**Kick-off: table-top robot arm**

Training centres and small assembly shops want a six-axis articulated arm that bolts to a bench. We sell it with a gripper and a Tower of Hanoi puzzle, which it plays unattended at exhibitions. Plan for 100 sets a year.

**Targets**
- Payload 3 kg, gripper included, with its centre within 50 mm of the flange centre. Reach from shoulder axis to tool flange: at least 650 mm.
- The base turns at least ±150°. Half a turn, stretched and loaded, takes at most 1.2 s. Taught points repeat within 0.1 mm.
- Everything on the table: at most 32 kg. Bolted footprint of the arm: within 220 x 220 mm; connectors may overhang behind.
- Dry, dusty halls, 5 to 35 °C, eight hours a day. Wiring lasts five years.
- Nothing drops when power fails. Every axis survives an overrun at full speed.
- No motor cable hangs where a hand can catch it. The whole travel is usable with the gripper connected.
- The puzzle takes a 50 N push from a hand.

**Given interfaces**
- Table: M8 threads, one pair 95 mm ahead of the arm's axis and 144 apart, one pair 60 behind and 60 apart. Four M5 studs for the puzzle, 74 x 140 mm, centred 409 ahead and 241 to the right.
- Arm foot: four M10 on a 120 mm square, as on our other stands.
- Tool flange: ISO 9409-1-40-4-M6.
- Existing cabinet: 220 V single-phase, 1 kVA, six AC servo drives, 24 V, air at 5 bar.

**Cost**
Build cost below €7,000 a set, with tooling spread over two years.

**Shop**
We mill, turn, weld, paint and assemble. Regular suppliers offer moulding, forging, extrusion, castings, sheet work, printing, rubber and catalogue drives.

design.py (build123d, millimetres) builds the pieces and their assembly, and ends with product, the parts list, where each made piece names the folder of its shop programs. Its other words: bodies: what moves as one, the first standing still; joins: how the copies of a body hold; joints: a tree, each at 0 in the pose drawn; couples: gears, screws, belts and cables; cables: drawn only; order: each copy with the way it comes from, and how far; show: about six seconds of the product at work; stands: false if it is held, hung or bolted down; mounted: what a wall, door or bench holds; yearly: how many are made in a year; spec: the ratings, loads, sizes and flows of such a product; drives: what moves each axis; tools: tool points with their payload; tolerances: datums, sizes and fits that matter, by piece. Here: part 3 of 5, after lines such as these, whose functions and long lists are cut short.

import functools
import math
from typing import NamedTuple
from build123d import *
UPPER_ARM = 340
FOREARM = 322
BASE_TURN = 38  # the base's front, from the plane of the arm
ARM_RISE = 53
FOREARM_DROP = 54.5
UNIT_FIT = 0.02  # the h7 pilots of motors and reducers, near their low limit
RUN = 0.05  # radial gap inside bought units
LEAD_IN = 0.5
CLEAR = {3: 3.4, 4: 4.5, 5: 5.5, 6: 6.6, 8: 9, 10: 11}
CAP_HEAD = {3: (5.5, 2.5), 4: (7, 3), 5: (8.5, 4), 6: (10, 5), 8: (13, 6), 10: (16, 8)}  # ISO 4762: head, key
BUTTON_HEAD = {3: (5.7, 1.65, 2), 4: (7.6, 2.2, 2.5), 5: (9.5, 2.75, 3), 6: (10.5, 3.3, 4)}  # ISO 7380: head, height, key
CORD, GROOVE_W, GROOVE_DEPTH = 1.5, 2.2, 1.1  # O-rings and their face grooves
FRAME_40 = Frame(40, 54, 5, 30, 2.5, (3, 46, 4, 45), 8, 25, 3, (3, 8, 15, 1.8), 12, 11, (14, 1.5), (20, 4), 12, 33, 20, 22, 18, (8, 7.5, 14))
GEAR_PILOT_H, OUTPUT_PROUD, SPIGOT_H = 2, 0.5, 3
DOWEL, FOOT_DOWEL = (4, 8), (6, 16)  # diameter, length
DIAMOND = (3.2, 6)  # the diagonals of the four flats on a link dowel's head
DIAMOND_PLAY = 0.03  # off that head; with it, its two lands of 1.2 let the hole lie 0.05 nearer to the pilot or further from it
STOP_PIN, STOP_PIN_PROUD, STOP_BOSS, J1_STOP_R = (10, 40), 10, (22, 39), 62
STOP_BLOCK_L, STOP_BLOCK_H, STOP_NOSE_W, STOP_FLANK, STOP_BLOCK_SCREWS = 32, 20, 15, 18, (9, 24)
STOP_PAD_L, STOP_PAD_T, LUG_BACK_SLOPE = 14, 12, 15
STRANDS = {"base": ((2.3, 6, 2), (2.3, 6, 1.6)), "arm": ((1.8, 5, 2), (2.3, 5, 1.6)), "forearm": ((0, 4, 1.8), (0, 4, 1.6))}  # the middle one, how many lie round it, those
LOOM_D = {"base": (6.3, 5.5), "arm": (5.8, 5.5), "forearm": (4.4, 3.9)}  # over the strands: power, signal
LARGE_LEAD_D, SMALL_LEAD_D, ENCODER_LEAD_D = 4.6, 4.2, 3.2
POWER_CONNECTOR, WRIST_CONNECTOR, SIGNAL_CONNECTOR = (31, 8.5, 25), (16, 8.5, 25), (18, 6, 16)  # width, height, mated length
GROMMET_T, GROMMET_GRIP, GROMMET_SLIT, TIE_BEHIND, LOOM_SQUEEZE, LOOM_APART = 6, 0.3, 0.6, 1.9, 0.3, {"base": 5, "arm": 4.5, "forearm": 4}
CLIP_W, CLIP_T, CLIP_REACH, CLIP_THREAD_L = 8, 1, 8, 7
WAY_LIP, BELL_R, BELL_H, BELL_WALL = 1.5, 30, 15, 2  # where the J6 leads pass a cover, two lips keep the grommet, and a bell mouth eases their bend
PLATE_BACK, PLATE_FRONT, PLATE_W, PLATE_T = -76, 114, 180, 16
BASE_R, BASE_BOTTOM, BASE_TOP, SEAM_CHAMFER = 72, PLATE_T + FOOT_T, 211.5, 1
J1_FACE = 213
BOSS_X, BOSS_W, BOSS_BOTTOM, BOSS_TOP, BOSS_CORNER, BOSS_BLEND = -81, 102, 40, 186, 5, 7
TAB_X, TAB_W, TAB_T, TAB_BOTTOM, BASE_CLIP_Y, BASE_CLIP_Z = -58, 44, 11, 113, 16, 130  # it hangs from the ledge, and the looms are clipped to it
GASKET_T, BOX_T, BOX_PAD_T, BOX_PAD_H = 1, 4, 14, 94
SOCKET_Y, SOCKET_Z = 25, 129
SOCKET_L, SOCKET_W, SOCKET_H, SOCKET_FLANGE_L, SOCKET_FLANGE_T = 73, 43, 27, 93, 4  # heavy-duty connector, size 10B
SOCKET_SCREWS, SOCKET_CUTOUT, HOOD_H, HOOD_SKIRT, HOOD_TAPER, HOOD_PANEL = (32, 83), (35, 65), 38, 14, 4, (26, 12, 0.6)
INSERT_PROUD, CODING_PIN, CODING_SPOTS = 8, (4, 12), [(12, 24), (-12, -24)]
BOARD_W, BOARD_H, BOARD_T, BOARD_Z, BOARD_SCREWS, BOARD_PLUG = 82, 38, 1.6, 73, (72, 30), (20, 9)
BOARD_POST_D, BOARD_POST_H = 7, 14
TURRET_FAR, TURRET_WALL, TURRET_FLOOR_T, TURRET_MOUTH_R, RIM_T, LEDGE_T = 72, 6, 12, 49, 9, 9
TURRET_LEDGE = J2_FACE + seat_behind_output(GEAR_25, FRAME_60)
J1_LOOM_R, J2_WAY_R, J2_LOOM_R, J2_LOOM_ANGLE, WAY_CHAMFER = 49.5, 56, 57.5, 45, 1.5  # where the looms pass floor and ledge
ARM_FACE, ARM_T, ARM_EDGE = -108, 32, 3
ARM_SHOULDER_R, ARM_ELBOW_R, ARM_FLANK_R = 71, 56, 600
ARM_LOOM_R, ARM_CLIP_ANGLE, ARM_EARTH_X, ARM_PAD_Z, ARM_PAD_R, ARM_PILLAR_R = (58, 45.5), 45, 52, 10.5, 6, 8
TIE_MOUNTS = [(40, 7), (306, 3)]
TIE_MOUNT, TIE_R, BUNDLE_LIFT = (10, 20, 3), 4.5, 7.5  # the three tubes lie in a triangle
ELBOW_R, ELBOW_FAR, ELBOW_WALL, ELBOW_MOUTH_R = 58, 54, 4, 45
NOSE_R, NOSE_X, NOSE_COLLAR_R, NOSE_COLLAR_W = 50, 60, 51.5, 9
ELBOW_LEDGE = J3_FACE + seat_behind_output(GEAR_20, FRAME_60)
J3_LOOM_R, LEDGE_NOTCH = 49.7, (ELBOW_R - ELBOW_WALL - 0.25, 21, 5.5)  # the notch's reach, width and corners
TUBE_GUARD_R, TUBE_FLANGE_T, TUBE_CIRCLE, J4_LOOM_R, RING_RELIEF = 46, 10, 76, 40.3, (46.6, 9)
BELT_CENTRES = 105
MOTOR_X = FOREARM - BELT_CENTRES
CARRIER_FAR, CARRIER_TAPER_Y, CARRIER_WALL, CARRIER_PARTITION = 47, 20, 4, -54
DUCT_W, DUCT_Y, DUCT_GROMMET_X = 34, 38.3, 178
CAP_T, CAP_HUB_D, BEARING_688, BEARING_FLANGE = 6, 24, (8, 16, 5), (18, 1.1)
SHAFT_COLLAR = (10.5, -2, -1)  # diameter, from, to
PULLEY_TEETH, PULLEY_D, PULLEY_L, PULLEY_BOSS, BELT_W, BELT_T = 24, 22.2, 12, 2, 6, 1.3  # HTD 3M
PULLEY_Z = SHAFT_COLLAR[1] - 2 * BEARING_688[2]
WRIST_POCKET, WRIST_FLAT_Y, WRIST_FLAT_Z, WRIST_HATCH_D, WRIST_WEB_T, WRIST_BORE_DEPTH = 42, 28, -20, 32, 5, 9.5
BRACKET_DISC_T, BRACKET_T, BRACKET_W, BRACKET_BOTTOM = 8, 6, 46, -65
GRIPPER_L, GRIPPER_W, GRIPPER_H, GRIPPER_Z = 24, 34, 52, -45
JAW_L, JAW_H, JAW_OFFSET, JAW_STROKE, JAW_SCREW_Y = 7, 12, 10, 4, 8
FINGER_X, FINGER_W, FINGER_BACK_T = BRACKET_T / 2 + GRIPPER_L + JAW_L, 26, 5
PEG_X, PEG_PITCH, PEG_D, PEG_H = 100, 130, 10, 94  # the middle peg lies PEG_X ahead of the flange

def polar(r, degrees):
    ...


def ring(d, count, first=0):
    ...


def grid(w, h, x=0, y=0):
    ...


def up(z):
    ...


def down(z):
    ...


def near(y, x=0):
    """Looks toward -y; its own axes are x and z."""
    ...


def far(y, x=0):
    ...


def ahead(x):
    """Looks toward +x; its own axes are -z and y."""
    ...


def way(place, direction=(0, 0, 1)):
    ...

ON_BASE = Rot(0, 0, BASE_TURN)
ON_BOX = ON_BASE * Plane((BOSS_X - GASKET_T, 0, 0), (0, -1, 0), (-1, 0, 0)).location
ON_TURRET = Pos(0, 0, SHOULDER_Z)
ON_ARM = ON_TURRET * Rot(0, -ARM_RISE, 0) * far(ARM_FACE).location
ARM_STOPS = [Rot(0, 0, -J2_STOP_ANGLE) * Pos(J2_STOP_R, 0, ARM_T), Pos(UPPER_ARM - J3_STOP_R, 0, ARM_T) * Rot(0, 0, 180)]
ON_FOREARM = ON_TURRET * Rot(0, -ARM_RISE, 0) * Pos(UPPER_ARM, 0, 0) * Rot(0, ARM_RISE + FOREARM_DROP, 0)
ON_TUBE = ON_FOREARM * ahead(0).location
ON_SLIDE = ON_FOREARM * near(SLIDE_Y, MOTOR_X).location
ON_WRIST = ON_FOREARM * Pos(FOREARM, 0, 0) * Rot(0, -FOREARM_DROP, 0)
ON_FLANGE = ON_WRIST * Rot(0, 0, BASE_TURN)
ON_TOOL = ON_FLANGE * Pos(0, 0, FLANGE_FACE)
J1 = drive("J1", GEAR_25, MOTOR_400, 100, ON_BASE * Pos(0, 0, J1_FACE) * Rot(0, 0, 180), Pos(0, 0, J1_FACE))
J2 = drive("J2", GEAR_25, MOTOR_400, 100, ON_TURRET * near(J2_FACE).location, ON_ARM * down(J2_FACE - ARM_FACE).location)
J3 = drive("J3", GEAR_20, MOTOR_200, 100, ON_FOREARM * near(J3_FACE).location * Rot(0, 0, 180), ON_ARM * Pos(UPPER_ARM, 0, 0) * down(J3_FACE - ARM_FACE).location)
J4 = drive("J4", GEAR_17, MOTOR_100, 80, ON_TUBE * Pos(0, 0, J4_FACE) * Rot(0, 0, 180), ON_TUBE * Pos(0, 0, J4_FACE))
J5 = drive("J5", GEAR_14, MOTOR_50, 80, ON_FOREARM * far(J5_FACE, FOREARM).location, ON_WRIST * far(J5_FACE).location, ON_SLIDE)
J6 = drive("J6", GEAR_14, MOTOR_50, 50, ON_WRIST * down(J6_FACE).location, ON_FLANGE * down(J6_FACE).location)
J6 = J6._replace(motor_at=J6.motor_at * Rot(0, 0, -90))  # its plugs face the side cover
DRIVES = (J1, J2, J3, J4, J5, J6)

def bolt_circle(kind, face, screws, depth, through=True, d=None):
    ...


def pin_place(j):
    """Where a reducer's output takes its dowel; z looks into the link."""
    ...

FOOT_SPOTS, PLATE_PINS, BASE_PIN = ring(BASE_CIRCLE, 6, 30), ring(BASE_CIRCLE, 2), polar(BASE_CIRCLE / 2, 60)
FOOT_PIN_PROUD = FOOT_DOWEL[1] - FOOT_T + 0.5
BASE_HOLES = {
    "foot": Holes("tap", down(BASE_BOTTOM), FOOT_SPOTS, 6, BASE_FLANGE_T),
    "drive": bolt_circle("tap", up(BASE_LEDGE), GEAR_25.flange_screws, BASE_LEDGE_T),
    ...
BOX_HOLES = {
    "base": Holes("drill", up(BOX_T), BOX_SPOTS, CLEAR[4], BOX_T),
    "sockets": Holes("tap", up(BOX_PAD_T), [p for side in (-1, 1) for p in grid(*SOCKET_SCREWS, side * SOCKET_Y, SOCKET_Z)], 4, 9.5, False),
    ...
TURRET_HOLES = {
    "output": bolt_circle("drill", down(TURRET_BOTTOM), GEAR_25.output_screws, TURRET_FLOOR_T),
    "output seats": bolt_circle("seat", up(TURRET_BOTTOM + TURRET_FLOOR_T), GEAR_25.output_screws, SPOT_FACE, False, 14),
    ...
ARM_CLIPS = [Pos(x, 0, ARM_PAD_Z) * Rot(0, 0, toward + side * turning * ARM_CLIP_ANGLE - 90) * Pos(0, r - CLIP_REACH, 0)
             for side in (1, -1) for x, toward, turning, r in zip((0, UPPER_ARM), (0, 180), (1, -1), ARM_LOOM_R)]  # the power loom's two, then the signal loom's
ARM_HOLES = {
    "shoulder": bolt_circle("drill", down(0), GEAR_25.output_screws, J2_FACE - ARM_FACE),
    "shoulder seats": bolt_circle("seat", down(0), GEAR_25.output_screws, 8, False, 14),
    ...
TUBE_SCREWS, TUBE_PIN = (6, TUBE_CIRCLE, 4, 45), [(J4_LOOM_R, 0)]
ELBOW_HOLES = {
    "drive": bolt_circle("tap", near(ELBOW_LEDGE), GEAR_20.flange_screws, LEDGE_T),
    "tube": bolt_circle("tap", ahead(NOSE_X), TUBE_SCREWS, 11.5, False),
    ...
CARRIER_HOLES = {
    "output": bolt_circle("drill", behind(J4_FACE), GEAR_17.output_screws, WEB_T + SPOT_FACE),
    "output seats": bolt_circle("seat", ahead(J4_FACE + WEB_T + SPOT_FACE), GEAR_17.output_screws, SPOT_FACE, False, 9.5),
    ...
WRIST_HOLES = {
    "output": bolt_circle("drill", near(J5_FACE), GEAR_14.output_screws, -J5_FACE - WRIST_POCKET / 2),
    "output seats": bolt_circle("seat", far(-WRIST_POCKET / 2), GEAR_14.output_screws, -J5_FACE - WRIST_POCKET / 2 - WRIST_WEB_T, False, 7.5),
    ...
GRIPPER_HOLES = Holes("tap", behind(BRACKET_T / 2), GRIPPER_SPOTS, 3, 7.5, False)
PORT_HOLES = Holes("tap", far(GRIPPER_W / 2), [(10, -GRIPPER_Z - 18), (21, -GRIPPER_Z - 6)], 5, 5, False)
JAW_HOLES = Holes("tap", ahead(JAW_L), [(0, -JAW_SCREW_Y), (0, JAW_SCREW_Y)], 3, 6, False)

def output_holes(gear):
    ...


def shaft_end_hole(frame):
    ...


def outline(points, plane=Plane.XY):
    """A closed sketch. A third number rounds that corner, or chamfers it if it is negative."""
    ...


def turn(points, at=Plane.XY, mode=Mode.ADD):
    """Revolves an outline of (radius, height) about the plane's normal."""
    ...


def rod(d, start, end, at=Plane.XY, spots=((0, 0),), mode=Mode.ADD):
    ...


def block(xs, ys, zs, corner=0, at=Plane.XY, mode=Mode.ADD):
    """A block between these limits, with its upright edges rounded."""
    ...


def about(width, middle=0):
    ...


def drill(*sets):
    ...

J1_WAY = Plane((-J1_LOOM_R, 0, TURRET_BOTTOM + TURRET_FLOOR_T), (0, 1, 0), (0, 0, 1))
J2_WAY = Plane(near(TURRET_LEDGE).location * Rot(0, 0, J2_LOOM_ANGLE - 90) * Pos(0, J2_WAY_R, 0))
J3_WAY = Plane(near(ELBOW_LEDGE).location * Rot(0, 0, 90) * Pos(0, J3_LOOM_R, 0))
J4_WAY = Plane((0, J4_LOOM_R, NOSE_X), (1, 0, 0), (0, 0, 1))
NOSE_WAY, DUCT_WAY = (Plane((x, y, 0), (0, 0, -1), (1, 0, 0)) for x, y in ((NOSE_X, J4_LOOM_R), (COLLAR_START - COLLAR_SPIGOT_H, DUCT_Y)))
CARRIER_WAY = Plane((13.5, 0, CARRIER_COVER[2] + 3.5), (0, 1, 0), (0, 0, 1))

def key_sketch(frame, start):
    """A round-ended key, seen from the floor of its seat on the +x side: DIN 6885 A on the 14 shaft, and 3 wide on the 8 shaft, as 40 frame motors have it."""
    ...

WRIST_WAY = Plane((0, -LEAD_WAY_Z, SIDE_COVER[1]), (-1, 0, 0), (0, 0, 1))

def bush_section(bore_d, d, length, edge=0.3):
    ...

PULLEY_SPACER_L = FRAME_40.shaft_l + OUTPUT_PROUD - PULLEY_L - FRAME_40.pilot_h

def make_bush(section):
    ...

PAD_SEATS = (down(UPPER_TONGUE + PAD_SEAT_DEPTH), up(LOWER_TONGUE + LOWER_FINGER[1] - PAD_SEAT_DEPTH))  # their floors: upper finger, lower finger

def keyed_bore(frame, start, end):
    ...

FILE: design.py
@functools.cache
def make_wave_generator(gear, frame):
    """The cam floats on its keyed hub: the ring of an Oldham coupling lies between them, with two dogs to each."""
    cam, hub = gear.cup_d / 2 - 0.8 - RUN, frame.washer[0] / 2 + 2
    start, end = frame.hub_start - frame.adapter_t, frame.shaft_l - frame.adapter_t + OUTPUT_PROUD
    with BuildPart() as generator:
        turn([(0, start), (hub, start), (hub, 1), (cam - 5, 1), (cam - 5, 0), (cam, 0, -0.3), (cam, gear.flange_t - 1, -0.3), (cam - 5, gear.flange_t - 1),
              (cam - 5, gear.flange_t - 2), (hub, gear.flange_t - 2), (hub, end), (0, end)])
        for r, angle in ((hub, 0), (hub + 1.5, 90)):
            with BuildSketch(up(1)):
                Circle(r + 0.3)
                Circle(r, mode=Mode.SUBTRACT)
                Rectangle(2 * cam, frame.key[0], angle, mode=Mode.SUBTRACT)
            extrude(amount=gear.flange_t - 3, mode=Mode.SUBTRACT)
        keyed_bore(frame, start, end)
    return generator.part


def motor_stations(motor):
    """Where stator, brake and encoder end."""
    frame = motor.frame
    return frame.brake_l + frame.encoder_l - motor.length, frame.encoder_l - motor.length, -motor.length


def motor_case(frame, start, end):
    """The square case, relieved at its corners for the flange screws."""
    thread, circle, count, first = frame.screws
    relief = CAP_HEAD[thread][0] / 2 + 0.6
    with BuildSketch(up(start)) as sketch:
        Rectangle(frame.width, frame.width)
        with Locations(*ring(circle + 14, count, first)):
            RectangleRounded(2 * relief + 10, 2 * relief + 10, relief, mode=Mode.SUBTRACT)
    extrude(sketch.sketch, end - start)


def plug_place(motor, lead):
    """Middle of the power plug (0) or the encoder plug (1)."""
    height, width, _ = motor.frame.plug
    stations = motor_stations(motor)
    return Vector((motor.frame.width + height) / 2, (lead - 0.5) * (width + 1), (stations[lead] + stations[lead + 1]) / 2)


def motor_plug(motor, lead):
    at, (height, width, length) = plug_place(motor, lead), motor.frame.plug
    block(about(height, at.X), about(width, at.Y), about(length, at.Z))


@functools.cache
def make_motor_stator(motor):
    frame, back = motor.frame, motor_stations(motor)[0]
    with BuildPart() as stator:
        block(about(frame.width), about(frame.width), (-frame.flange_t, 0))
        rod(frame.corner_d, -frame.flange_t, 0, mode=Mode.INTERSECT)
        motor_case(frame, back, -frame.flange_t)
        rod(frame.pilot_d - UNIT_FIT, 0, frame.pilot_h)
        rod(frame.rotor_d + 1, back + 2, -frame.flange_t, mode=Mode.SUBTRACT)
        rod(frame.sleeve_d + 1, frame.pilot_h - 1, frame.pilot_h, mode=Mode.SUBTRACT)
        rod(frame.sleeve_d - 1 + 2 * RUN, back, frame.pilot_h, mode=Mode.SUBTRACT)
        drill(bolt_circle("drill", up(0), frame.screws, frame.flange_t))
    return stator.part


@functools.cache
def make_motor_rotor(motor):
    frame, (stator_end, brake_end, _) = motor.frame, motor_stations(motor)
    with BuildPart() as rotor:
        rod(frame.shaft_d - 0.01, 0, frame.shaft_l)
        rod(frame.sleeve_d - 1, brake_end - 7, frame.pilot_h)
        rod(frame.rotor_d, stator_end + 2.2, -frame.flange_t - 0.2)
        rod(frame.width * 0.7, stator_end - 6, stator_end - 3)  # brake disc
        rod(frame.width * 0.6, brake_end - 7, brake_end - 6)  # code disc
        extrude(key_sketch(frame, frame.key[2]), frame.key[0], mode=Mode.SUBTRACT)
        drill(shaft_end_hole(frame))
    return rotor.part


@functools.cache
def make_motor_brake(motor):
    frame, (start, end, _) = motor.frame, motor_stations(motor)
    with BuildPart() as brake:
        motor_case(frame, end, start)
        motor_plug(motor, 0)
        rod(frame.width * 0.7 + 2, start - 6.2, start - 2.8, mode=Mode.SUBTRACT)
        rod(frame.sleeve_d, end, start, mode=Mode.SUBTRACT)
    return brake.part


@functools.cache
def make_motor_encoder(motor):
    frame, (_, start, end) = motor.frame, motor_stations(motor)
    with BuildPart() as encoder:
        motor_case(frame, end, start)
        motor_plug(motor, 1)
        rod(frame.width * 0.7, start - 10, start, mode=Mode.SUBTRACT)
    return encoder.part


@functools.cache
def make_key(frame):
    with BuildPart() as key:
        extrude(key_sketch(frame, 0), frame.key[0])
    return key.part


@functools.cache
def make_shaft_seal(frame):
    outer, width, lip = frame.seal[0] / 2, frame.seal[1], frame.sleeve_d / 2
    with BuildPart() as seal:
        turn([(lip + 0.5, 0), (outer, 0), (outer, width), (outer - 1.2, width), (outer - 1.2, 1.2), (lip + 1.6, 1.2), (lip + 1.6, width - 0.5), (lip, width - 0.5), (lip, width - 1.5)])
    return seal.part


@functools.cache
def make_o_ring(d):
    with BuildPart() as o_ring:
        Torus((d + CORD) / 2, CORD / 2)
    return o_ring.part


@functools.cache
def make_bearing_ring(outer):
    bore_d, d, width = BEARING_688
    with BuildPart() as race:
        turn(bush_section(10.7, d, width) if outer else bush_section(bore_d, 10.6, width, 0.1))
        if outer:
            turn(bush_section(d - 1, *BEARING_FLANGE, 0))
    return race.part


@functools.cache
def make_pulley(flanged):
    """z = 0 is the end of its boss."""
    with BuildPart() as pulley:
        rod(PULLEY_D, PULLEY_BOSS, PULLEY_L)
        rod(1.9, PULLEY_BOSS, PULLEY_L, spots=ring(PULLEY_D - 0.6, PULLEY_TEETH), mode=Mode.SUBTRACT)
        for z in (PULLEY_BOSS, PULLEY_L - 1) if flanged else ():
            rod(PULLEY_D + 4, z, z + 1)
        rod(SHAFT_COLLAR[0], 0, PULLEY_BOSS)
        keyed_bore(FRAME_40, 0, PULLEY_L)
    return pulley.part


def make_belt():
    with BuildPart() as belt:
        with BuildSketch():
            with Locations((BELT_CENTRES / 2, 0)):
                SlotCenterToCenter(BELT_CENTRES, PULLEY_D + 2 * BELT_T)
                SlotCenterToCenter(BELT_CENTRES, PULLEY_D, mode=Mode.SUBTRACT)
        extrude(amount=BELT_W)
    return belt.part


# ================================================================ Bought: fasteners and small parts
def hexagon(across, start, end, mode=Mode.ADD):
    extrude(outline(ring(across / math.cos(math.pi / 6), 6), up(start)), end - start, dir=(0, 0, 1), mode=mode)


@functools.cache
def make_cap_screw(m, length):
    head, key = CAP_HEAD[m]
    with BuildPart() as screw:
        turn([(0, -length), (m / 2, -length, -min(0.12 * m, 0.6)), (m / 2, 0), (head / 2, 0), (head / 2, m, -0.08 * m), (0, m)])
        hexagon(key, 0.45 * m, m, Mode.SUBTRACT)
    return screw.part


@functools.cache
def make_button_screw(m, length):
    head, height, key = BUTTON_HEAD[m]
    with BuildPart() as screw:
        turn([(0, -length), (m / 2, -length, -0.12 * m), (m / 2, 0), (head / 2, 0), (head / 2, 0.15 * height), (0.36 * head, 0.8 * height, 0.4 * m), (0.62 * key, height), (0, height)])
        hexagon(key, 0.4 * height, height, Mode.SUBTRACT)
    return screw.part


def make_tension_bolt():
    with BuildPart() as bolt:
        rod(3, -12, 0)
        hexagon(5.5, 0, 2)
    return bolt.part


def make_lock_nut():
    with BuildPart() as nut:
        hexagon(5.5, 0, 2.4)
        rod(3, 0, 2.4, mode=Mode.SUBTRACT)
    return nut.part


@functools.cache
def make_dowel(d, length):
    with BuildPart() as dowel:
        turn([(0, 0), (d / 2, 0, -d / 10), (d / 2, length, -d / 10), (0, length)])
    return dowel.part


@functools.cache
def make_link_dowel():
    """A diamond pin: its head is relieved along x, toward the pilot, so that it only clocks the link."""
    (d, length), (x, y) = DOWEL, (diagonal / 2 for diagonal in DIAMOND)
    head = (d - DIAMOND_PLAY) / 2
    with BuildPart() as dowel:
        turn([(0, 0), (head, 0, -d / 10), (head, length / 2), (d / 2, length / 2), (d / 2, length, -d / 10), (0, length)])
        with BuildSketch():
            Rectangle(2 * d, 2 * d)
            Polygon((x, 0), (0, y), (-x, 0), (0, -y), align=None, mode=Mode.SUBTRACT)
        extrude(amount=length / 2, mode=Mode.SUBTRACT)
    return dowel.part


def make_buffer(bore_d, d, length):
    return make_bush(bush_section(bore_d, d, length, 0))


@functools.cache
def make_stop_pad():
    with BuildPart() as pad:
        block(about(STOP_PAD_L), (0, STOP_PAD_T), (0, STOP_BLOCK_H))
    return pad.part


def make_blanking_plug(d):
    r = d / 2
    with BuildPart() as plug:
        turn([(r - 1.5, -4.5), (r, -4.5, -LEAD_IN), (r, 0), (r + 2, 0), (r + 2, 1.2), (0, 1.2), (0, 0), (r - 1.5, 0)])
    return plug.part


def clip_eye(d):
    """Where the loom lies in a P-clip, whose screw is at the origin; it runs along x."""
    return Vector(0, CLIP_REACH, CLIP_T + (d - LOOM_SQUEEZE) / 2)


@functools.cache
def make_loom_clip(d):
    eye = Plane(clip_eye(d), (0, 0, -1), (1, 0, 0))
    with BuildPart() as clip:
        block(about(CLIP_W), (-CLIP_W / 2, CLIP_REACH), (0, 2 * CLIP_T))
        rod(d - LOOM_SQUEEZE + 2 * CLIP_T, *about(CLIP_W), eye)
        rod(d - LOOM_SQUEEZE, *about(CLIP_W), eye, mode=Mode.SUBTRACT)
        rod(CLEAR[3], 0, 2 * CLIP_T, mode=Mode.SUBTRACT)
    return clip.part


def tie_loop(r, z=0):
    turn([(r, -1.2), (r + 0.8, -1.2), (r + 0.8, 1.2), (r, 1.2)], Plane((0, 0, z), (0, 0, -1), (1, 0, 0)))
    block(about(3.6), (r + 0.2, r + 3.4), about(3.6, z))


@functools.cache
def make_tie_mount():
    length, width, height = TIE_MOUNT
    with BuildPart() as mount:
        block(about(length), about(width), (0, 1.5), 1)
        block(about(length - 4), about(width - 12), (1.5, height), 0.5)
        tie_loop(TIE_R, BUNDLE_LIFT)
    return mount.part

@functools.cache
def make_elbow_tie_mount():
    """Its foam pad lies on the elbow's barrel, or on the upper arm's rim."""
    with BuildPart() as mount:
        add(make_tie_mount())
        block(about(TIE_MOUNT[0]), about(TIE_MOUNT[1]), (-1, 0), 1)
        rod(2 * ELBOW_R, *about(2 * TIE_MOUNT[1]), Plane((0, 0, -ELBOW_R), (1, 0, 0), (0, 1, 0)), mode=Mode.SUBTRACT)
    return mount.part


def make_bundle_sleeve():
    return make_bush([(r, z - SLEEVE_L / 2) for r, z, *_ in bush_section(2 * TIE_R, 2 * (TIE_R + SLEEVE_T), SLEEVE_L)])


@functools.cache
def make_cable_tie(d):
    with BuildPart() as tie:
        tie_loop(d / 2)
    return tie.part


@functools.cache
def make_loom_connector(width, height, length):
    """Plug and socket, mated; the loom runs along z."""
    with BuildPart() as connector:
        block(about(width), about(height), about(length), 0.5)
        for z in about(length - 3):
            block(about(width - 1.6), about(height - 1.6), about(3, z), mode=Mode.SUBTRACT)
    return connector.part


def make_lead_plug():
    with BuildPart() as plug:
        turn([(2, -10), (2.6, -10, -0.2), (2.6, 10, -0.2), (2, 10)], ahead(0))
    return plug.part


EARTH_LUG_T, EARTH_LUG_L, EARTH_BARREL = 0.8, 13, 3.6


@functools.cache
def make_earth_lug():
    with BuildPart() as lug:
        rod(8, 0, EARTH_LUG_T)
        block(about(EARTH_BARREL), (0, EARTH_LUG_L), (0, EARTH_LUG_T))
        block(about(EARTH_BARREL), (EARTH_LUG_L - 6, EARTH_LUG_L), (0, EARTH_BARREL))
        rod(4.3, 0, EARTH_LUG_T, mode=Mode.SUBTRACT)
    return lug.part


# ================================================================ Bought: connectors and gripper
HOOD_TOP, GLAND_H, INSERT_BACK = SOCKET_H + HOOD_H, 26, -10


def insert(face, female):
    """The mating end of an insert

    A female one stands proud, with two holes; a male one is a well with two coding pins, so that neither kind seats on its like. A rib keys the pair."""
    (width, length), (d, pin_l), play = (SOCKET_CUTOUT[0] - 1, SOCKET_CUTOUT[1] - 8), CODING_PIN, 0 if female else 0.2
    depths, mode = ((0, INSERT_PROUD), Mode.ADD) if female else ((-INSERT_PROUD, 0), Mode.SUBTRACT)
    spots = [(x * face.z_dir.Z, y) for x, y in CODING_SPOTS]
    block(about(width + play), about(length + play), depths, 2, face, mode)
    block(about(4 + play), (0, length / 2 + 2 + play), depths, at=face, mode=mode)
    if female:
        rod(d + 0.2, INSERT_PROUD - pin_l - 1, INSERT_PROUD, face, spots, Mode.SUBTRACT)
    else:
        rod(d, -INSERT_PROUD, pin_l - INSERT_PROUD, face, spots)


def make_socket_housing(female):
    with BuildPart() as housing:
        block(about(SOCKET_W), about(SOCKET_FLANGE_L), (0, SOCKET_FLANGE_T), 3)
        block(about(SOCKET_W), about(SOCKET_L), (SOCKET_FLANGE_T, SOCKET_H), 3)
        block(about(SOCKET_CUTOUT[0] - 1), about(SOCKET_CUTOUT[1] - 8), (INSERT_BACK, 0), 2)  # the insert's back
        insert(up(SOCKET_H), female)
        rod(CLEAR[4], 0, SOCKET_FLANGE_T, spots=grid(*SOCKET_SCREWS), mode=Mode.SUBTRACT)
        rod(4, -SOCKET_L / 2 - 3, SOCKET_L / 2 + 3, Plane((0, 0, 13), (1, 0, 0), (0, 1, 0)))
    return housing.part


@functools.cache
def make_socket_lever():
    """Two cheeks on the housing's pins, and the grip bar along its side."""
    side, end, cheek_t = SOCKET_W / 2 + 0.2, SOCKET_L / 2 + 0.1, 1
    with BuildPart() as lever:
        for y in (-end, end + cheek_t):
            extrude(outline([(-6, 7, 4), (8, 7, 3), (side + 3, 13), (side + 3, 25), (8, 27, 3), (6, 35, 3), (-4, 35, 2), (-2, 24, 3), (-6, 18, 3)], near(y)), cheek_t, dir=(0, -1, 0))
        ear = [(-13, 20, 2), (-8, 22, 2), (-7, 28, 2), (-13, end + cheek_t), (-25, end + cheek_t), (-32, 27, 2), (-30, 22, 2), (-25, 20, 2)]
        extrude(outline(ear + [(z, -y, *edge) for z, y, *edge in ear[::-1]], ahead(side)), 3, dir=(1, 0, 0))
        block((side, side + 3), about(44), (15, 18), mode=Mode.SUBTRACT)
        rod(4, -end - 3, end + 3, Plane((0, 0, 13), (1, 0, 0), (0, 1, 0)), mode=Mode.SUBTRACT)
    return lever.part


def make_plug_hood(female):
    shoulder, (length, height, depth) = SOCKET_H + HOOD_SKIRT, HOOD_PANEL
    with BuildPart() as hood:
        block(about(SOCKET_W), about(SOCKET_L), (SOCKET_H, shoulder), 3)
        extrude(outline([(i * (SOCKET_W / 2 - depth), j * (SOCKET_L / 2 - depth), 3) for i, j in ((-1, -1), (1, -1), (1, 1), (-1, 1))], up(shoulder)), HOOD_TOP - shoulder, taper=HOOD_TAPER)
        for angle in (0, 180):  # a sunk panel in each side
            flank = Plane(Rot(0, 0, angle) * Pos(SOCKET_W / 2 - depth, 0, shoulder) * Rot(0, 90 - HOOD_TAPER, 0))
            block(about(height, (shoulder - HOOD_TOP) / 2), about(length), (-depth, 1), 1, flank, Mode.SUBTRACT)
        insert(Plane((0, 0, SOCKET_H), (-1, 0, 0), (0, 0, -1)), female)
        block(about(SOCKET_CUTOUT[0] - 1), about(SOCKET_CUTOUT[1] - 4), (SOCKET_H + 22, HOOD_TOP - 8), 2, mode=Mode.SUBTRACT)
        rod(20, HOOD_TOP - 8, HOOD_TOP, mode=Mode.SUBTRACT)
    return hood.part


@functools.cache
def make_gland():
    with BuildPart() as gland:
        turn([(0, -7), (10, -7), (10, GLAND_H, 4), (0, GLAND_H)])
        hexagon(24, 0, 5)
        hexagon(24, 11, 20)
        rod(11, -7, GLAND_H, mode=Mode.SUBTRACT)
    return gland.part


GRIPPER_FRONT = BRACKET_T / 2 + GRIPPER_L


def make_gripper_body():
    with BuildPart(mode=Mode.PRIVATE) as rail:
        span = about(2 * (JAW_OFFSET + JAW_STROKE) + JAW_H)
        block((-7 - RUN, -3 + RUN), about(22 + 2 * RUN), span)
        block((-3, 0), about(14 + 2 * RUN), span)
        block((-10 - RUN, -7), about(10 + 2 * RUN), span)
    with BuildPart() as body:
        block((BRACKET_T / 2, GRIPPER_FRONT), about(GRIPPER_W), about(GRIPPER_H, GRIPPER_Z), 1.5)
        block((6, 16), (-GRIPPER_W / 2 - 4, -GRIPPER_W / 2), (GRIPPER_Z, GRIPPER_Z + 22))  # reed switch
        add(Pos(GRIPPER_FRONT, 0, GRIPPER_Z) * rail.part, mode=Mode.SUBTRACT)
        drill(GRIPPER_HOLES, PORT_HOLES)
    return body.part


@functools.cache
def make_gripper_jaw():
    with BuildPart() as jaw:
        block((-7, -3), about(22), about(JAW_H))
        block((-10, -7), (0.3, 5), (-2 * JAW_OFFSET, JAW_H / 2))  # rack
        block((-3, 0.2), about(14), about(JAW_H))
        block((0.2, JAW_L), about(FINGER_W), about(JAW_H))
        drill(JAW_HOLES)
    return jaw.part


FITTING_H, FITTING_L, FITTING_SOCKET, FITTING_BORE = 6, 14, 9, 2.5


@functools.cache
def make_air_fitting():
    """An M5 elbow for 4 mm tube; the tube leaves along +y."""
    with BuildPart() as fitting:
        rod(5, -4, 0)
        hexagon(8, 0, FITTING_H + 4)
        side = Plane((0, 0, FITTING_H), (1, 0, 0), (0, 1, 0))
        rod(8, 0, FITTING_L, side)
        rod(4, FITTING_L - FITTING_SOCKET, FITTING_L, side, mode=Mode.SUBTRACT)
        rod(FITTING_BORE - 0.1, 0, FITTING_L, side, mode=Mode.SUBTRACT)
        rod(FITTING_BORE, -4, FITTING_H + 2, mode=Mode.SUBTRACT)
    return fitting.part


# ================================================================ Looms and tubes
WIRE_D, EARTH_D, BRANCH_D, TUBE_D, SUPPLY_D = 2, 2.6, 1.6, 4, 11
EARTH_FINISH = "green-yellow plastic"
LOOM_FINISH = ("#e07820 plastic", "#70757d plastic")  # power, signal
INSERT_Z = BOX_PAD_T + INSERT_BACK
INSERT_X = BOSS_X - GASKET_T - INSERT_Z
# Each rolling loop: degrees from its ends to its tip at mid-travel, the heights of its two legs along the joint, and its distance from the axis at every 30 degrees of its bend
LOOPS = {"J1": (135, (159.2, 204), (63, 62.2, 60.05, 57.1, 54.15, 52, 51.2)), "J2": (130, (47, 94), (57.7,) * 7),
         "J3": (158, (49, 94), (49.7, 49.75, 49.7, 48.6, 46.3, 44.2, 43.4)), "J4": (145, (127, 162.6), (42.55, 42.55, 42.55, 42.1, 40.3, 38.9, 38.4))}
WRIST_LOOP, WRIST_LOOP_ENDS = [(268, 185, 75), (375, 175, 140), (352, 100, 95)], (90, 63)  # the J6 leads' free loop: its corners, and how far it sets off from each cover
# The connectors that part the looms lie under the turret's lid, the elbow's cover and the carrier's cover: power, then signal
CONNECTORS = {"turret": ((POWER_CONNECTOR, (0, 18, 35)), (SIGNAL_CONNECTOR, (0, -8, 33.5))),
              "elbow": ((POWER_CONNECTOR, (0, 21.5, -35)), (SIGNAL_CONNECTOR, (0, 21.5, 33.5))),
              "forearm": ((WRIST_CONNECTOR, (203.5, 34, -4.75)), (SIGNAL_CONNECTOR, (200, 33, 4)))}
ACROSS = near(0).location
BUNDLE_ON_ARM = [(74, 12.5), (98, 18.5), (135, 23), (176, 20.5), (212, 14.5), (262, 9)]
TIES_AT, LEAD_PLUG_AT = (72, 100, 212), 86  # along the upper arm
ELBOW_MOUNT_ANGLE, ELBOW_MOUNT_Y, SLEEVE_X, SLEEVE_L, SLEEVE_T = 75, -10, 68, 14, 0.7
ELBOW_MOUNT = Pos(0, ELBOW_MOUNT_Y, 0) * Rot(0, 90 - ELBOW_MOUNT_ANGLE, 0) * Pos(0, 0, ELBOW_R)
RIM_MOUNT_ANGLE, RIM_MOUNT_Z = -30, 18  # on the rim of the upper arm's elbow end
RIM_MOUNT = Pos(UPPER_ARM, 0, 0) * Rot(0, 0, RIM_MOUNT_ANGLE) * Pos(ARM_ELBOW_R, 0, 0) * Rot(0, -1, 0) * Plane((0, 0, RIM_MOUNT_Z), (0, 1, 0), (1, 0, 0)).location


def rounded(corners, radius=500):
    """Points and headings along straights, joined by the widest bends that they allow."""
    points = [Vector(c) for c in corners]
    ways = [(b - a).normalized() for a, b in zip(points, points[1:])]
    turns = [0] + [math.tan(math.radians(a.get_angle(b)) / 2) for a, b in zip(ways, ways[1:])] + [0]
    widest = [(b - a).length / max(s + t, 1e-6) for a, b, s, t in zip(points, points[1:], turns, turns[1:])]
    path = [(points[0], ways[0])]
    for k in range(1, len(ways)):
        r, before, after = min(radius, widest[k - 1], widest[k]), ways[k - 1], ways[k]
        path.append((points[k] - before * r * turns[k], before))
        if turns[k] > 0.4:
            path.append((points[k] + (after - before).normalized() * r * (math.hypot(1, turns[k]) - 1), (before + after).normalized()))
        path.append((points[k] + after * r * turns[k], after))
    path.append((points[-1], ways[-1]))
    return [path[0]] + [b for a, b in zip(path, path[1:]) if (b[0] - a[0]).length > 1]


def wound(corners, radius):
    """The same round an axis, from corners of (radius, angle, height)."""
    mean = min(c[0] for c in corners)
    flat = rounded([(r, math.radians(a) * mean, h) for r, a, h in corners], radius)
    path = []
    for (p, heading), (q, _) in zip(flat, flat[1:] + flat[-1:]):
        count = max(1, math.ceil(abs(q.Y - p.Y) / mean / 0.6))
        for k in range(count):
            r, arc, h = p + (q - p) * (k / count)
            spin = Rot(0, 0, math.degrees(arc / mean))
            path.append(((spin * Pos(r, 0, h)).position, (spin * Pos(heading.X, heading.Y * r / mean, heading.Z)).position.normalized()))
    return path


def fixed(body, place, path):
    return [(body, (place * Pos(p)).position, Vector(way(place, tuple(heading)))) for p, heading in path]


def run(body, place, *corners, radius=500):
    return fixed(body, place, rounded(corners, radius))


def rolling_loop(name, bodies, place, middle, sense, out, back, bends):
    """A loop that rolls round a joint: out to its tip on one link, and back from there on the next.

    middle: the angle midway between its ends. out, back: the corners of its ways in and out, as radius, angle and height; bends: their radii."""
    reach, (low, high), radii = LOOPS[name]
    bend, step, tip = (high - low) / 2, math.pi / (len(radii) - 1), middle + sense * reach
    around, path, ends = [radii[1], *radii, radii[-2]], [], []
    for k, r in enumerate(radii):
        sin, cos, slope = math.sin(k * step), math.cos(k * step), (around[k + 2] - around[k]) / 2 / math.sin(step)
        angle, height = tip - sense * math.degrees(bend * (1 - sin) / r), low + bend * (1 - cos)
        heading = Pos(slope, sense * bend * (cos + (1 - sin) * slope / r), bend * sin)
        path.append(((Rot(0, 0, angle) * Pos(r, 0, height)).position, (Rot(0, 0, angle) * heading).position.normalized()))
        ends.append((r, angle, height))
    half = len(path) // 2
    before = wound([*out, ends[0]], bends[0])[:-1]
    after = wound([ends[-1], *back], bends[1])[1:]
    return fixed(bodies[0], place, before + path[:half]) + fixed(bodies[1], place, path[half:] + after)


def cable(d, finish, *runs):
    points = [point for part in runs for point in part]
    points = points[:1] + [b for a, b in zip(points, points[1:]) if (b[1] - a[1]).length > 1.5]
    return {"d": d, "finish": finish, "through": [[body, [round(v, 2) for v in p], [round(v, 4) for v in heading]] for body, p, heading in points]}


def alongside(path, beside, r, angle):
    """A line that lies at this distance from a path, without a twist."""
    line, (across, over) = [], polar(r, angle)
    for body, p, heading in path:
        beside = (beside - heading * beside.dot(heading)).normalized()
        line.append((body, p + beside * across + heading.cross(beside) * over, heading))
    return line


def strands(stretch, lead, *runs):
    """One length of loom, strand by strand."""
    (middle, count, d), path = STRANDS[stretch][lead], [point for part in runs for point in part]
    beside, r = path[0][2].cross(Vector(0, 0, 1)), (LOOM_D[stretch][lead] - d) / 2
    return [cable(size, LOOM_FINISH[lead], alongside(path, beside, away, 360 * k / count)) for k, (size, away) in enumerate([(d, r)] * count + [(middle, 0)]) if size]


def plug_mouth(j, lead, place, end=1):
    """Where a lead enters its motor's plug, from the shaft's side (1) or from behind (-1)."""
    return (place.inverse() * j.motor_at * Pos(plug_place(j.motor, lead)) * Pos(0, 0, end * j.motor.frame.plug[2] / 2)).position


def connector_place(body, lead):
    return (ON_TURRET if body == "turret" else ON_FOREARM) * Plane(CONNECTORS[body][lead][1], (0, 1, 0), (1, 0, 0)).location


def pole(body, lead, end, across=0):
    """A place on the plug (-1) or on the socket (1) of one of those connectors."""
    size, middle = CONNECTORS[body][lead]
    return Vector(middle) + (end * size[2] / 2, across, 0)


def aside(stretch, radius):
    """The angle between a loom and the middle of its way."""
    return math.degrees(math.atan2(LOOM_APART[stretch], radius))


def base_looms(lead, side):
    """From the socket, in a slack loop that lets the connector box come 150 off the base, to the J1 motor, and round J1 into the turret"""
    d, y, j1, (low, high) = LOOM_D["base"][lead], -side, plug_mouth(J1, lead, ON_BASE), LOOPS["J1"][1]
    clip = Vector(TAB_X - clip_eye(d).Z, y * (BASE_CLIP_Y - CLIP_REACH), BASE_CLIP_Z)
    clip_r, clip_angle = math.hypot(clip.X, clip.Y), math.degrees(math.atan2(clip.Y, clip.X)) % 360
    hole = 180 - BASE_TURN + side * aside("base", J1_LOOM_R)
    floor, inlet = J1_WAY.origin + (0, y * LOOM_APART["base"], 0), pole("turret", lead, -1, (-6, 0)[lead])
    r = math.hypot(floor.X, floor.Y)
    motor_lead = [(INSERT_X, y * 28, 124), (0, y * 37, 124), (0, y * 37, j1.Z + 15), (j1.X - 1, y * 37, j1.Z + 15), j1 + (0, 0, 15), j1]
    return [cable((LARGE_LEAD_D, ENCODER_LEAD_D)[lead], LOOM_FINISH[lead], run("base", ON_BASE, *motor_lead, radius=15)),
            *strands("base", lead,
                     run("base", ON_BASE, (INSERT_X, y * 33, 140), (20, y * 46, 140), (20, y * 46, 98), (-37, y * 46, 98), (clip.X, clip.Y, 98), clip, radius=21),
                     rolling_loop("J1", ("base", "turret"), ON_BASE, 180 - BASE_TURN / 2, side, [(clip_r, clip_angle, 134), (clip_r, clip_angle, low)],
                                  [(r, hole, high), (r, hole, J1_FACE + TURRET_FLOOR_T)], (21, 16)),
                     run("turret", ON_TURRET, floor, floor + (0, 0, 20), (floor.X, inlet.Y, inlet.Z), inlet, radius=24))]


def arm_looms(lead, side):
    """From the turret's connector to the J2 motor, and round J2, through the upper arm and round J3 to the elbow's connector"""
    d, j2, bend = LOOM_D["arm"][lead], plug_mouth(J2, lead, ON_TURRET), ARM_RISE + FOREARM_DROP
    start, branch, inlet = pole("turret", lead, 1, (-8, -3)[lead]), pole("turret", lead, 1, (6, 4.5)[lead]), pole("elbow", lead, -1, (8, 0)[lead])
    j2_hole, j3_hole = J2_LOOM_ANGLE + side * aside("arm", J2_LOOM_R), 180 - side * aside("arm", J3_LOOM_R)
    r, j3_r = math.hypot(J2_LOOM_R, LOOM_APART["arm"]), math.hypot(J3_LOOM_R, LOOM_APART["arm"])
    (x, z), ledge = polar(r, j2_hole), Vector(-J3_LOOM_R, ELBOW_LEDGE + LEDGE_T + TIE_BEHIND, side * LOOM_APART["arm"])
    low, high = ((clip * Pos(clip_eye(d))).position for clip in ARM_CLIPS[2 * lead:2 * lead + 2])
    lane, depth = -side * (ARM_PILLAR_R + 5), -ARM_FACE - low.Z
    out_x = j2.X + (0, 7)[lead]
    j3_loop = rolling_loop("J3", ("elbow", "upper arm"), ON_FOREARM * ACROSS, 180 + bend / 2, -side, [(j3_r, j3_hole, -ledge.Y), (j3_r, j3_hole, LOOPS["J3"][1][0])],
                           [(ARM_LOOM_R[1], 180 + bend - side * ARM_CLIP_ANGLE, depth)], (15, 15))
    return [cable((LARGE_LEAD_D, ENCODER_LEAD_D)[lead], LOOM_FINISH[lead],
                  run("turret", ON_TURRET, branch, (out_x, branch.Y, branch.Z - 2), (out_x, branch.Y, j2.Z), *[(out_x, 35, j2.Z), j2 - (0, 10, 0)] * lead, j2, radius=15)),
            *strands("arm", lead, run("turret", ON_TURRET, start, (x, start.Y, z), (x, TURRET_LEDGE + LEDGE_T + TIE_BEHIND, z), radius=22),
                     rolling_loop("J2", ("turret", "upper arm"), ON_TURRET * ACROSS, (J2_LOOM_ANGLE + ARM_RISE) / 2, side, [(r, j2_hole, 31), (r, j2_hole, LOOPS["J2"][1][0])],
                                  [(ARM_LOOM_R[0], ARM_RISE + side * ARM_CLIP_ANGLE, depth)], (14, 14)),
                     run("upper arm", ON_ARM, low, (low.X + abs(low.Y - lane), lane, low.Z), (high.X - abs(high.Y - lane), lane, low.Z), high, radius=40),
                     [(body, p, -heading) for body, p, heading in j3_loop[::-1]],
                     run("elbow", ON_FOREARM, ledge, (ledge.X, inlet.Y, ledge.Z), (-35, inlet.Y, inlet.Z), inlet, radius=20))]


def elbow_leads(lead):
    """To the J3 motor, and the long way round it to the J4 motor, whose plugs are mated before its drive goes into the tube"""
    start, end = pole("elbow", lead, -1, (-2, 5.5)[lead]), plug_mouth(J3, lead, ON_FOREARM)
    j3 = [[(-29, start.Y, start.Z), (-35, -10, start.Z), (end.X, -10, end.Z), end],
          [(-22, start.Y, start.Z), (end.X, end.Y + 9, 28), (end.X, end.Y + 9, end.Z + 4.5)]][lead]
    branch, end = pole("elbow", lead, -1, (-11, -5.5)[lead]), plug_mouth(J4, lead, ON_FOREARM, -1)
    j4 = [[(-23, branch.Y, branch.Z), (-37, -20, branch.Z), (-36, -20, 36), (2, end.Y, 36), (30, end.Y, 35), (44, end.Y, end.Z), end],
          [(-22, branch.Y, branch.Z), (-42, 0, 22), (-42, 0, -14), (-40, 0, -35), (-16, -4, -50), (20, -16, -40), (38, -23.7, -22), (38, -23.7, end.Z), (end.X + 7, end.Y - 3.75, end.Z)]][lead]
    return [cable((LARGE_LEAD_D, ENCODER_LEAD_D)[lead], LOOM_FINISH[lead], run("elbow", ON_FOREARM, start, *j3)),
            cable((SMALL_LEAD_D, ENCODER_LEAD_D)[lead], LOOM_FINISH[lead], run("elbow", ON_FOREARM, branch, *j4, radius=16))]


def forearm_looms(lead, side):
    """From the elbow's connector through the tube, round J4 and through the duct to the carrier's connector, and on to the J5 motor"""
    j5, z = plug_mouth(J5, lead, ON_FOREARM, -1), side * LOOM_APART["forearm"]
    start, inlet, branch = pole("elbow", lead, 1, 6), pole("forearm", lead, -1, DUCT_Y - 34), pole("forearm", lead, 1, -3)
    hole, duct, (low, high), r = 90 + side * aside("forearm", J4_LOOM_R), 90 + side * aside("forearm", DUCT_Y), LOOPS["J4"][1], LOOPS["J4"][2][0]
    return [*strands("forearm", lead,
                     run("elbow", ON_FOREARM, start, (38, start.Y, start.Z), (38, J4_LOOM_R, z), (NOSE_X + GROMMET_T, J4_LOOM_R, z), radius=16),
                     rolling_loop("J4", ("elbow", "forearm"), ON_TUBE, 90, side, [(40.5, hole, 70), (40.5, hole, 76), (r, hole, 100), (r, hole, low)],
                                  [(38.5, duct, high), (38.5, duct, DUCT_GROMMET_X + GROMMET_T)], (12, 10)),
                     run("forearm", ON_FOREARM, (inlet.X - 3, DUCT_Y, z), (inlet.X, DUCT_Y, z))),
            cable((SMALL_LEAD_D, ENCODER_LEAD_D)[lead], LOOM_FINISH[lead], run("forearm", ON_FOREARM, branch, (j5.X, branch.Y, j5.Z), j5, radius=14))]


def wrist_lead(lead, side):
    """From the carrier's cover, in a free loop behind and over the wrist, to the side cover on the J5 axis and the J6 motor.

    It is three loose strands in an open braid, laid without a twist at the middle of J5's travel; its 460 of free length twist by 270 degrees a metre at most."""
    start, j6 = pole("forearm", lead, 1, 2), plug_mouth(J6, lead, ON_WRIST)
    out, entry = (place * Pos(-side * LOOM_APART["forearm"], 0, 0) for place in ON_COVER_WAYS)
    mouth, inside = (ON_FOREARM.inverse() * out).position, (ON_WRIST.inverse() * entry).position
    first, last = ([place, place * Pos(0, 0, length)] for place, length in zip(ON_COVER_WAYS, WRIST_LOOP_ENDS))
    middle = rounded([place.position for place in (*first, *[ON_FOREARM * Pos(corner) for corner in WRIST_LOOP], *last[::-1])])
    loop = alongside(fixed("forearm", Pos(), middle), out.position - middle[0][0], LOOM_APART["forearm"], 0)[1:-2]
    return cable(LOOM_D["forearm"][lead], "black rubber", run("forearm", ON_FOREARM, start, (mouth.X, start.Y, mouth.Z), mouth, radius=14), loop,
                 run("wrist", ON_WRIST, inside + (0, BELL_H, 0), (inside.X, j6.Y, inside.Z), j6, radius=14))


def looms(lead):
    """The power loom (0) or the signal loom (1), in four lengths with plugs at both ends, which thin out at each motor."""
    side = 2 * lead - 1
    return [*base_looms(lead, side), *arm_looms(lead, side), *elbow_leads(lead), *forearm_looms(lead, side), wrist_lead(lead, side)]


def earth_wires():
    """Protective earth from the power socket to the studs of box and base, and from the power loom to the stud of each link"""
    box, base, turret, arm, elbow, carrier, wrist = ((frame.inverse() * lug * Pos(0, EARTH_LUG_L, EARTH_BARREL / 2)).position for (frame, _, _), lug in zip(EARTHS, ON_EARTHS))
    clip, j6 = (ARM_CLIPS[0] * Pos(clip_eye(LOOM_D["arm"][0]))).position, plug_mouth(J6, 0, ON_WRIST) + (-2.5, 2.5, 0)
    ends = pole("turret", 0, -1, 11), pole("elbow", 0, 1, 13), pole("forearm", 0, 1, -6.5)
    return [cable(EARTH_D, EARTH_FINISH, run("base", ON_BOX, (-SOCKET_Y, SOCKET_Z - 5, INSERT_Z), (-SOCKET_Y, SOCKET_Z - 5, -10), (0, SOCKET_Z, -10), box - (0, 10, 0), box)),
            cable(EARTH_D, EARTH_FINISH, run("base", ON_BASE, (INSERT_X, 21, 108), (-45, 21, 108), (-45, 21, 48), (base.X + 4, 0, 48), base - (0, 0, 12), base, radius=11)),
            cable(BRANCH_D, EARTH_FINISH, run("turret", ON_TURRET, turret, (-22, turret.Y, 47), (-26, turret.Y, 36), (-26, ends[0].Y, ends[0].Z), ends[0], radius=8)),
            cable(BRANCH_D, EARTH_FINISH, run("upper arm", ON_ARM, arm, arm + (0, 16, 0), clip + (3, -3, 0))),
            cable(BRANCH_D, EARTH_FINISH, run("elbow", ON_FOREARM, elbow, (19, elbow.Y, -44), (23, elbow.Y, -34), (23, ends[1].Y, ends[1].Z), ends[1], radius=8)),
            cable(BRANCH_D, EARTH_FINISH, run("forearm", ON_FOREARM, carrier, carrier + (0, 5.5, 0), (223, 20, -12), ends[2] + (7, 0, 0), ends[2], radius=6)),
            cable(BRANCH_D, EARTH_FINISH, run("wrist", ON_WRIST, wrist, wrist - (0, 0, 6), (j6.X, j6.Y, wrist.Z - 6), j6))]


def battery_wires():
    """From the board's plug into the signal socket"""
    plug, top = Vector(BOARD_PLUG[0], BOARD_Z + BOARD_PLUG[1] + 4, 3.5 - BOARD_POST_H), SOCKET_Z - 24
    return [cable(WIRE_D, colour, run("base", ON_BOX, plug + (x, 0, 0), (plug.X + x, top, plug.Z), (plug.X + x, top, INSERT_Z)))
            for x, colour in ((1.25, "red plastic"), (-1.25, "black plastic"))]


def supply_cable(socket):
    """From the hood's insert, through the gland, down to the table."""
    mouth, out = ((socket * Pos(0, 0, HOOD_TOP + h)).position for h in (-HOOD_H + 22, GLAND_H + 45))
    foot = Vector(out.X, out.Y, SUPPLY_D / 2)
    return cable(SUPPLY_D, "#8c9096 plastic", run("base", Pos(), mouth, out, foot, foot + (out - mouth).normalized() * 60, radius=40))


def bundle():
    """The middle of the three outside lines: up the arm's outer face, over the elbow, along the forearm, and in a loop down behind the wrist.

    They are dressed for the puzzle's moves; for the whole travel of J1, J3, J4 and J6 they are taken off or laid in longer loops."""
    (low, low_y), (high, high_y) = TIE_MOUNTS
    face = [(low - 7, low_y), (low + 9, low_y), *BUNDLE_ON_ARM, (high - 9, high_y), (high + 9, high_y), (338, -4), (364, -17)]
    curl = [(388, -32, -10), (381, -65, -21), (383, -62, 5), (384, -61, 28), *[(RIM_MOUNT * Pos(x, 0, BUNDLE_LIFT)).position for x in (-8, 9)]]
    elbow = [(*polar(r, angle), y) for r, angle, y in ((64, 129, -90), (66, 113, -90), (66, 111, -45), (71, 98, -10))]
    mount = [(ELBOW_MOUNT * Pos(x, 0, BUNDLE_LIFT)).position for x in (-9, 11)]
    return (run("upper arm", ON_ARM, *[(x, y, -BUNDLE_LIFT) for x, y in face], *curl)
            + run("elbow", ON_FOREARM, *[(x, y, z) for x, z, y in elbow], *mount, (SLEEVE_X - 12, -2, 66), (SLEEVE_X + 12, -1, 65), (100, 0, 62), radius=35)[1:]
            + run("forearm", ON_FOREARM, (180, 0, 50), (208, 0, 43), (241, -4, 47), (262, -6, 57))[1:]
            + run("wrist", ON_WRIST, (24, -8, 77), (62, -4, 68), (62, 34, 52), (34, 50, 20), (38, 40, -40))[1:])


def in_bundle(angle):
    """One of the three, laid beside the others without a twist: its stretch up to the elbow, and the rest."""
    path = alongside(bundle(), Vector(way(ON_ARM, (0, 1, 0))), TUBE_D / math.sqrt(3), angle)
    sleeve = [body for body, _, _ in path].index("elbow") + 2
    return path[:sleeve + 1], path[sleeve:]


def from_table(shift, *corners):
    return run("base", Pos(shift), *corners[:4])[:-1] + run("upper arm", Pos(shift), *corners[3:])[1:]


def air_tubes(k):
    """A blue tube from the table to the elbow, which goes on in a black sleeve to its port on the gripper."""
    port, (blue, black) = ON_TOOL.inverse() * ON_PORTS[k], in_bundle(30 + 120 * k)
    seat, mouth, ahead_of = ((port * Pos(0, FITTING_L + lead_in, FITTING_H)).position for lead_in in (-FITTING_SOCKET, 0, 16))
    rise = from_table(((0.5 - k) * 5, (0.5 - k) * 4, 0), (168, -52, 2), (140, -46, 4), (122, -84, 62), (94, -115, 111), (63, -118, 155), (42, -118, 185), (26, -116, 221), (21, -115, 279))
    return [cable(TUBE_D, "#2f6fc8 plastic", rise, blue), cable(TUBE_D, "black plastic", black, run("tool", ON_TOOL, (58 - 4 * k, 9 - 2 * k, 34), (54 + 6 * k, 22 - 3 * k, 2 - 10 * k), ahead_of, mouth)[1:], run("tool", ON_TOOL, mouth, seat))]


def switch_leads():
    """The reed switch's lead: in a clear jacket from the table to its in-line plug, and black from there."""
    rise = from_table((0, 0, 0), (110, -100, 2), (98, -84, 4), (88, -108, 70), (70, -125, 115), (19, -122, 154), (-17, -120, 190), (-25, -118, 232), (-6, -118, 277))
    (line, rest), switch = in_bundle(270), Vector(11, -GRIPPER_W / 2 - 2, GRIPPER_Z + 22)
    plug = min(range(len(line)), key=lambda k: abs((ON_ARM.inverse() * Pos(line[k][1])).position.X - LEAD_PLUG_AT))
    return [cable(TUBE_D, "clear", rise, line[:plug + 1]),
            cable(ENCODER_LEAD_D, "black rubber", line[plug:], rest, run("tool", ON_TOOL, (51, 6, 28), (38, switch.Y - 4, -8), switch + (0, -1, 9), switch))]


def along_bundle(x):
    """A place on the bundle, x along the upper arm."""
    (x0, y0), (x1, y1) = next(pair for pair in zip([TIE_MOUNTS[0], *BUNDLE_ON_ARM], BUNDLE_ON_ARM) if pair[1][0] >= x)
    return ON_ARM * Pos(x, y0 + (y1 - y0) * (x - x0) / (x1 - x0), -BUNDLE_LIFT) * Rot(0, 0, math.degrees(math.atan2(y1 - y0, x1 - x0))) * Rot(180, 0, 0)


ON_PORTS = [ON_TOOL * place * Rot(0, 0, -115) for place in PORT_HOLES.places()]
EARTHS = [(ON_BOX, BOX_HOLES, 0), (ON_BASE, BASE_HOLES, 90), (ON_TURRET, TURRET_HOLES, 75), (ON_ARM, ARM_HOLES, 0), (ON_FOREARM, ELBOW_HOLES, -105),
          (ON_FOREARM, CARRIER_HOLES, 0), (ON_WRIST, WRIST_HOLES, 0)]
ON_EARTHS = [frame * holes["earth"].places()[0] * Rot(0, 0, angle) for frame, holes, angle in EARTHS]
ON_CARRIER_COVER, ON_SIDE_COVER = ON_FOREARM * far(CARRIER_FAR, MOTOR_X).location, ON_WRIST * far(WRIST_FLAT_Y).location
ON_COVER_WAYS = [ON_CARRIER_COVER * CARRIER_WAY.location, ON_SIDE_COVER * WRIST_WAY.location]
ON_SOCKETS = [ON_BOX * Pos(side * SOCKET_Y, SOCKET_Z, BOX_PAD_T) * Rot(0, 0, 90 - 90 * side) for side in (-1, 1)]  # power, signal
CABLES = [*map(supply_cable, ON_SOCKETS), *looms(0), *looms(1), *earth_wires(), *battery_wires(), *air_tubes(0), *air_tubes(1), *switch_leads()]

LIFT = PEG_H + 10


def reach(sideways, height):
    """The axes that carry the gripper so far along the stand and so far up, level and square to it."""
    x, y, z = (ON_TURRET.inverse() * ON_FLANGE * Pos(0, sideways, height)).position
    swing, out = math.degrees(math.atan2(y, x)), math.hypot(x, y)
    bend = math.acos((out ** 2 + z ** 2 - UPPER_ARM ** 2 - FOREARM ** 2) / (2 * UPPER_ARM * FOREARM))
    rise = math.atan2(z, out) + math.atan2(FOREARM * math.sin(bend), UPPER_ARM + FOREARM * math.cos(bend))
    j2, j3 = math.degrees(rise) - ARM_RISE, ARM_RISE + FOREARM_DROP - math.degrees(bend)
    return {name: round(angle, 2) for name, angle in zip(("J1", "J2", "J3", "J4", "J5", "J6"), (swing, j2, j3, 0, -j2 - j3, swing))}


SHOW = [
    *[{"move": reach(0, LIFT * k / 4), "seconds": 0.2, "steady": True} for k in (1, 2, 3, 4)],
    {"move": reach(0, 2 * LIFT), "seconds": 0.4},
    {"move": {"J1": 55, "J2": 35, "J3": 35, "J4": -60, "J5": 45, "J6": -70}, "seconds": 1.1},
    {"move": {"J1": -80, "J2": 10, "J3": 65, "J4": 70, "J5": -30, "J6": 90}, "seconds": 1.7},
    {"move": reach(-PEG_PITCH, 2 * LIFT), "seconds": 1.1},
    {"move": reach(-PEG_PITCH, LIFT), "seconds": 0.4},
    *[{"move": reach(-PEG_PITCH, LIFT * k / 4), "seconds": 0.2, "steady": True} for k in (3, 2, 1, 0)],
    {"move": {"grip": JAW_STROKE}, "seconds": 0.4},
]


# ================================================================ The copies
LARGE, SMALL, COUPLED = (J1, J2, J3), (J4, J5, J6), (J4, J6)
ON_INPUT = J5.case
ON_BOARD = ON_BOX * Pos(0, BOARD_Z, -BOARD_POST_H - BOARD_T)
ON_JAWS = [ON_TOOL * Pos(GRIPPER_FRONT, 0, GRIPPER_Z + side * JAW_OFFSET) for side in (1, -1)]

ON_FINGERS = [jaw * Pos(JAW_L, 0, 0) for jaw in ON_JAWS]
ON_PADS = [place * seat.location for place, seat in zip(ON_FINGERS, PAD_SEATS)]
ON_PULLEYS = [ON_SLIDE * Pos(0, 0, FRAME_40.pilot_h + PULLEY_SPACER_L), ON_INPUT * down(PULLEY_Z).location]
ON_BEARINGS = [ON_INPUT * face.location for face in (up(PULLEY_Z), down(SHAFT_COLLAR[1]))]
ON_MOUNTS = [ON_ARM * Pos(x, y) * down(0).location for x, y in TIE_MOUNTS]
ON_SLEEVE = ON_FOREARM * Plane((SLEEVE_X, -1.5, 65.4), z_dir=(24, 1, -1)).location


def at(frame, holes, lift=0):
    return [frame * place for place in holes.places(lift)]


ON_J5_STOP = at(ON_FOREARM, CARRIER_HOLES["buffer"])[0]
ON_STOP_PIN = at(ON_TURRET, TURRET_HOLES["stop pin"], STOP_PIN_PROUD)[0] * Rot(180, 0, 0)
ON_STOP_PADS = [ON_ARM * stop * Pos(0, side * STOP_NOSE_W / 2) * Rot(0, 0, side * STOP_FLANK) * Pos(STOP_PAD_L / 2, 0) * Rot(0, 0, 90 - 90 * side) for stop in ARM_STOPS for side in (1, -1)]
ON_FOOT_DOWELS = [ON_BASE * Pos(*spot, PLATE_T - FOOT_PIN_PROUD) for spot in PLATE_PINS] + [ON_BASE * Pos(*BASE_PIN, BASE_BOTTOM + FOOT_PIN_PROUD - FOOT_DOWEL[1])]
ON_DOWELS = [pin_place(j) * Pos(0, 0, -DOWEL[1] / 2) * Rot(0, 0, j.gear.output_pin[1]) for j in DRIVES] + [ON_TUBE * Pos(*TUBE_PIN[0], NOSE_X - DOWEL[1] / 2)]
ON_BASE_CLIPS = [place * Rot(0, 0, angle) for place, angle in zip(at(ON_BASE, BASE_HOLES["clips"]), (0, 180))][::-1]
ON_CLIPS = ON_BASE_CLIPS + [ON_ARM * place for place in ARM_CLIPS]
ON_GROMMETS = [ON_TURRET * J1_WAY.offset(-GROMMET_T).location, ON_TURRET * J2_WAY.offset(-LEDGE_T).location, ON_FOREARM * J3_WAY.offset(GROMMET_T - LEDGE_T).location * Rot(0, 180, 0),
               ON_TUBE * J4_WAY.location, ON_FOREARM * DUCT_WAY.offset(DUCT_GROMMET_X - DUCT_WAY.origin.X).location, *[place * Pos(0, 0, -WAY_LIP - GROMMET_T) for place in ON_COVER_WAYS]]
GROMMET_BACKS = [("base", 0, 1), ("arm", J2_LOOM_R - J2_WAY_R, -1), ("arm", 0, 1), ("forearm", 0, -1), ("forearm", 0, 1), ("forearm", 0, -1), ("forearm", 0, -1)]


def loom_ties(stretch, lead):
    """A tie on each loom, behind each grommet, takes the pull of its loop. Their heads point apart."""
    side, behind_it = 1 - 2 * lead, GROMMET_T / 2 + TIE_BEHIND
    return [place * Plane((side * LOOM_APART[stretch], y, GROMMET_T / 2 + back * behind_it), (0, 0, 1), (0, side, 0)).location * make_cable_tie(LOOM_D[stretch][lead] - 0.1)
            for place, (name, y, back) in zip(ON_GROMMETS, GROMMET_BACKS) if name == stretch]


def on_flange(j):
    return j.case * Pos(0, 0, j.gear.flange_t)


def flange_screws(j):
    return at(j.case, bolt_circle("drill", up(j.gear.flange_t), j.gear.flange_screws, 0))


def motor_screws(j):
    return at(j.motor_at, bolt_circle("drill", down(-j.motor.frame.flange_t), j.motor.frame.screws, 0))


def output_screws(j, web):
    return at(j.output, output_holes(j.gear), web)


def shaft_end(j, lift=0):
    return j.motor_at * Pos(0, 0, j.motor.frame.shaft_l + OUTPUT_PROUD + lift)
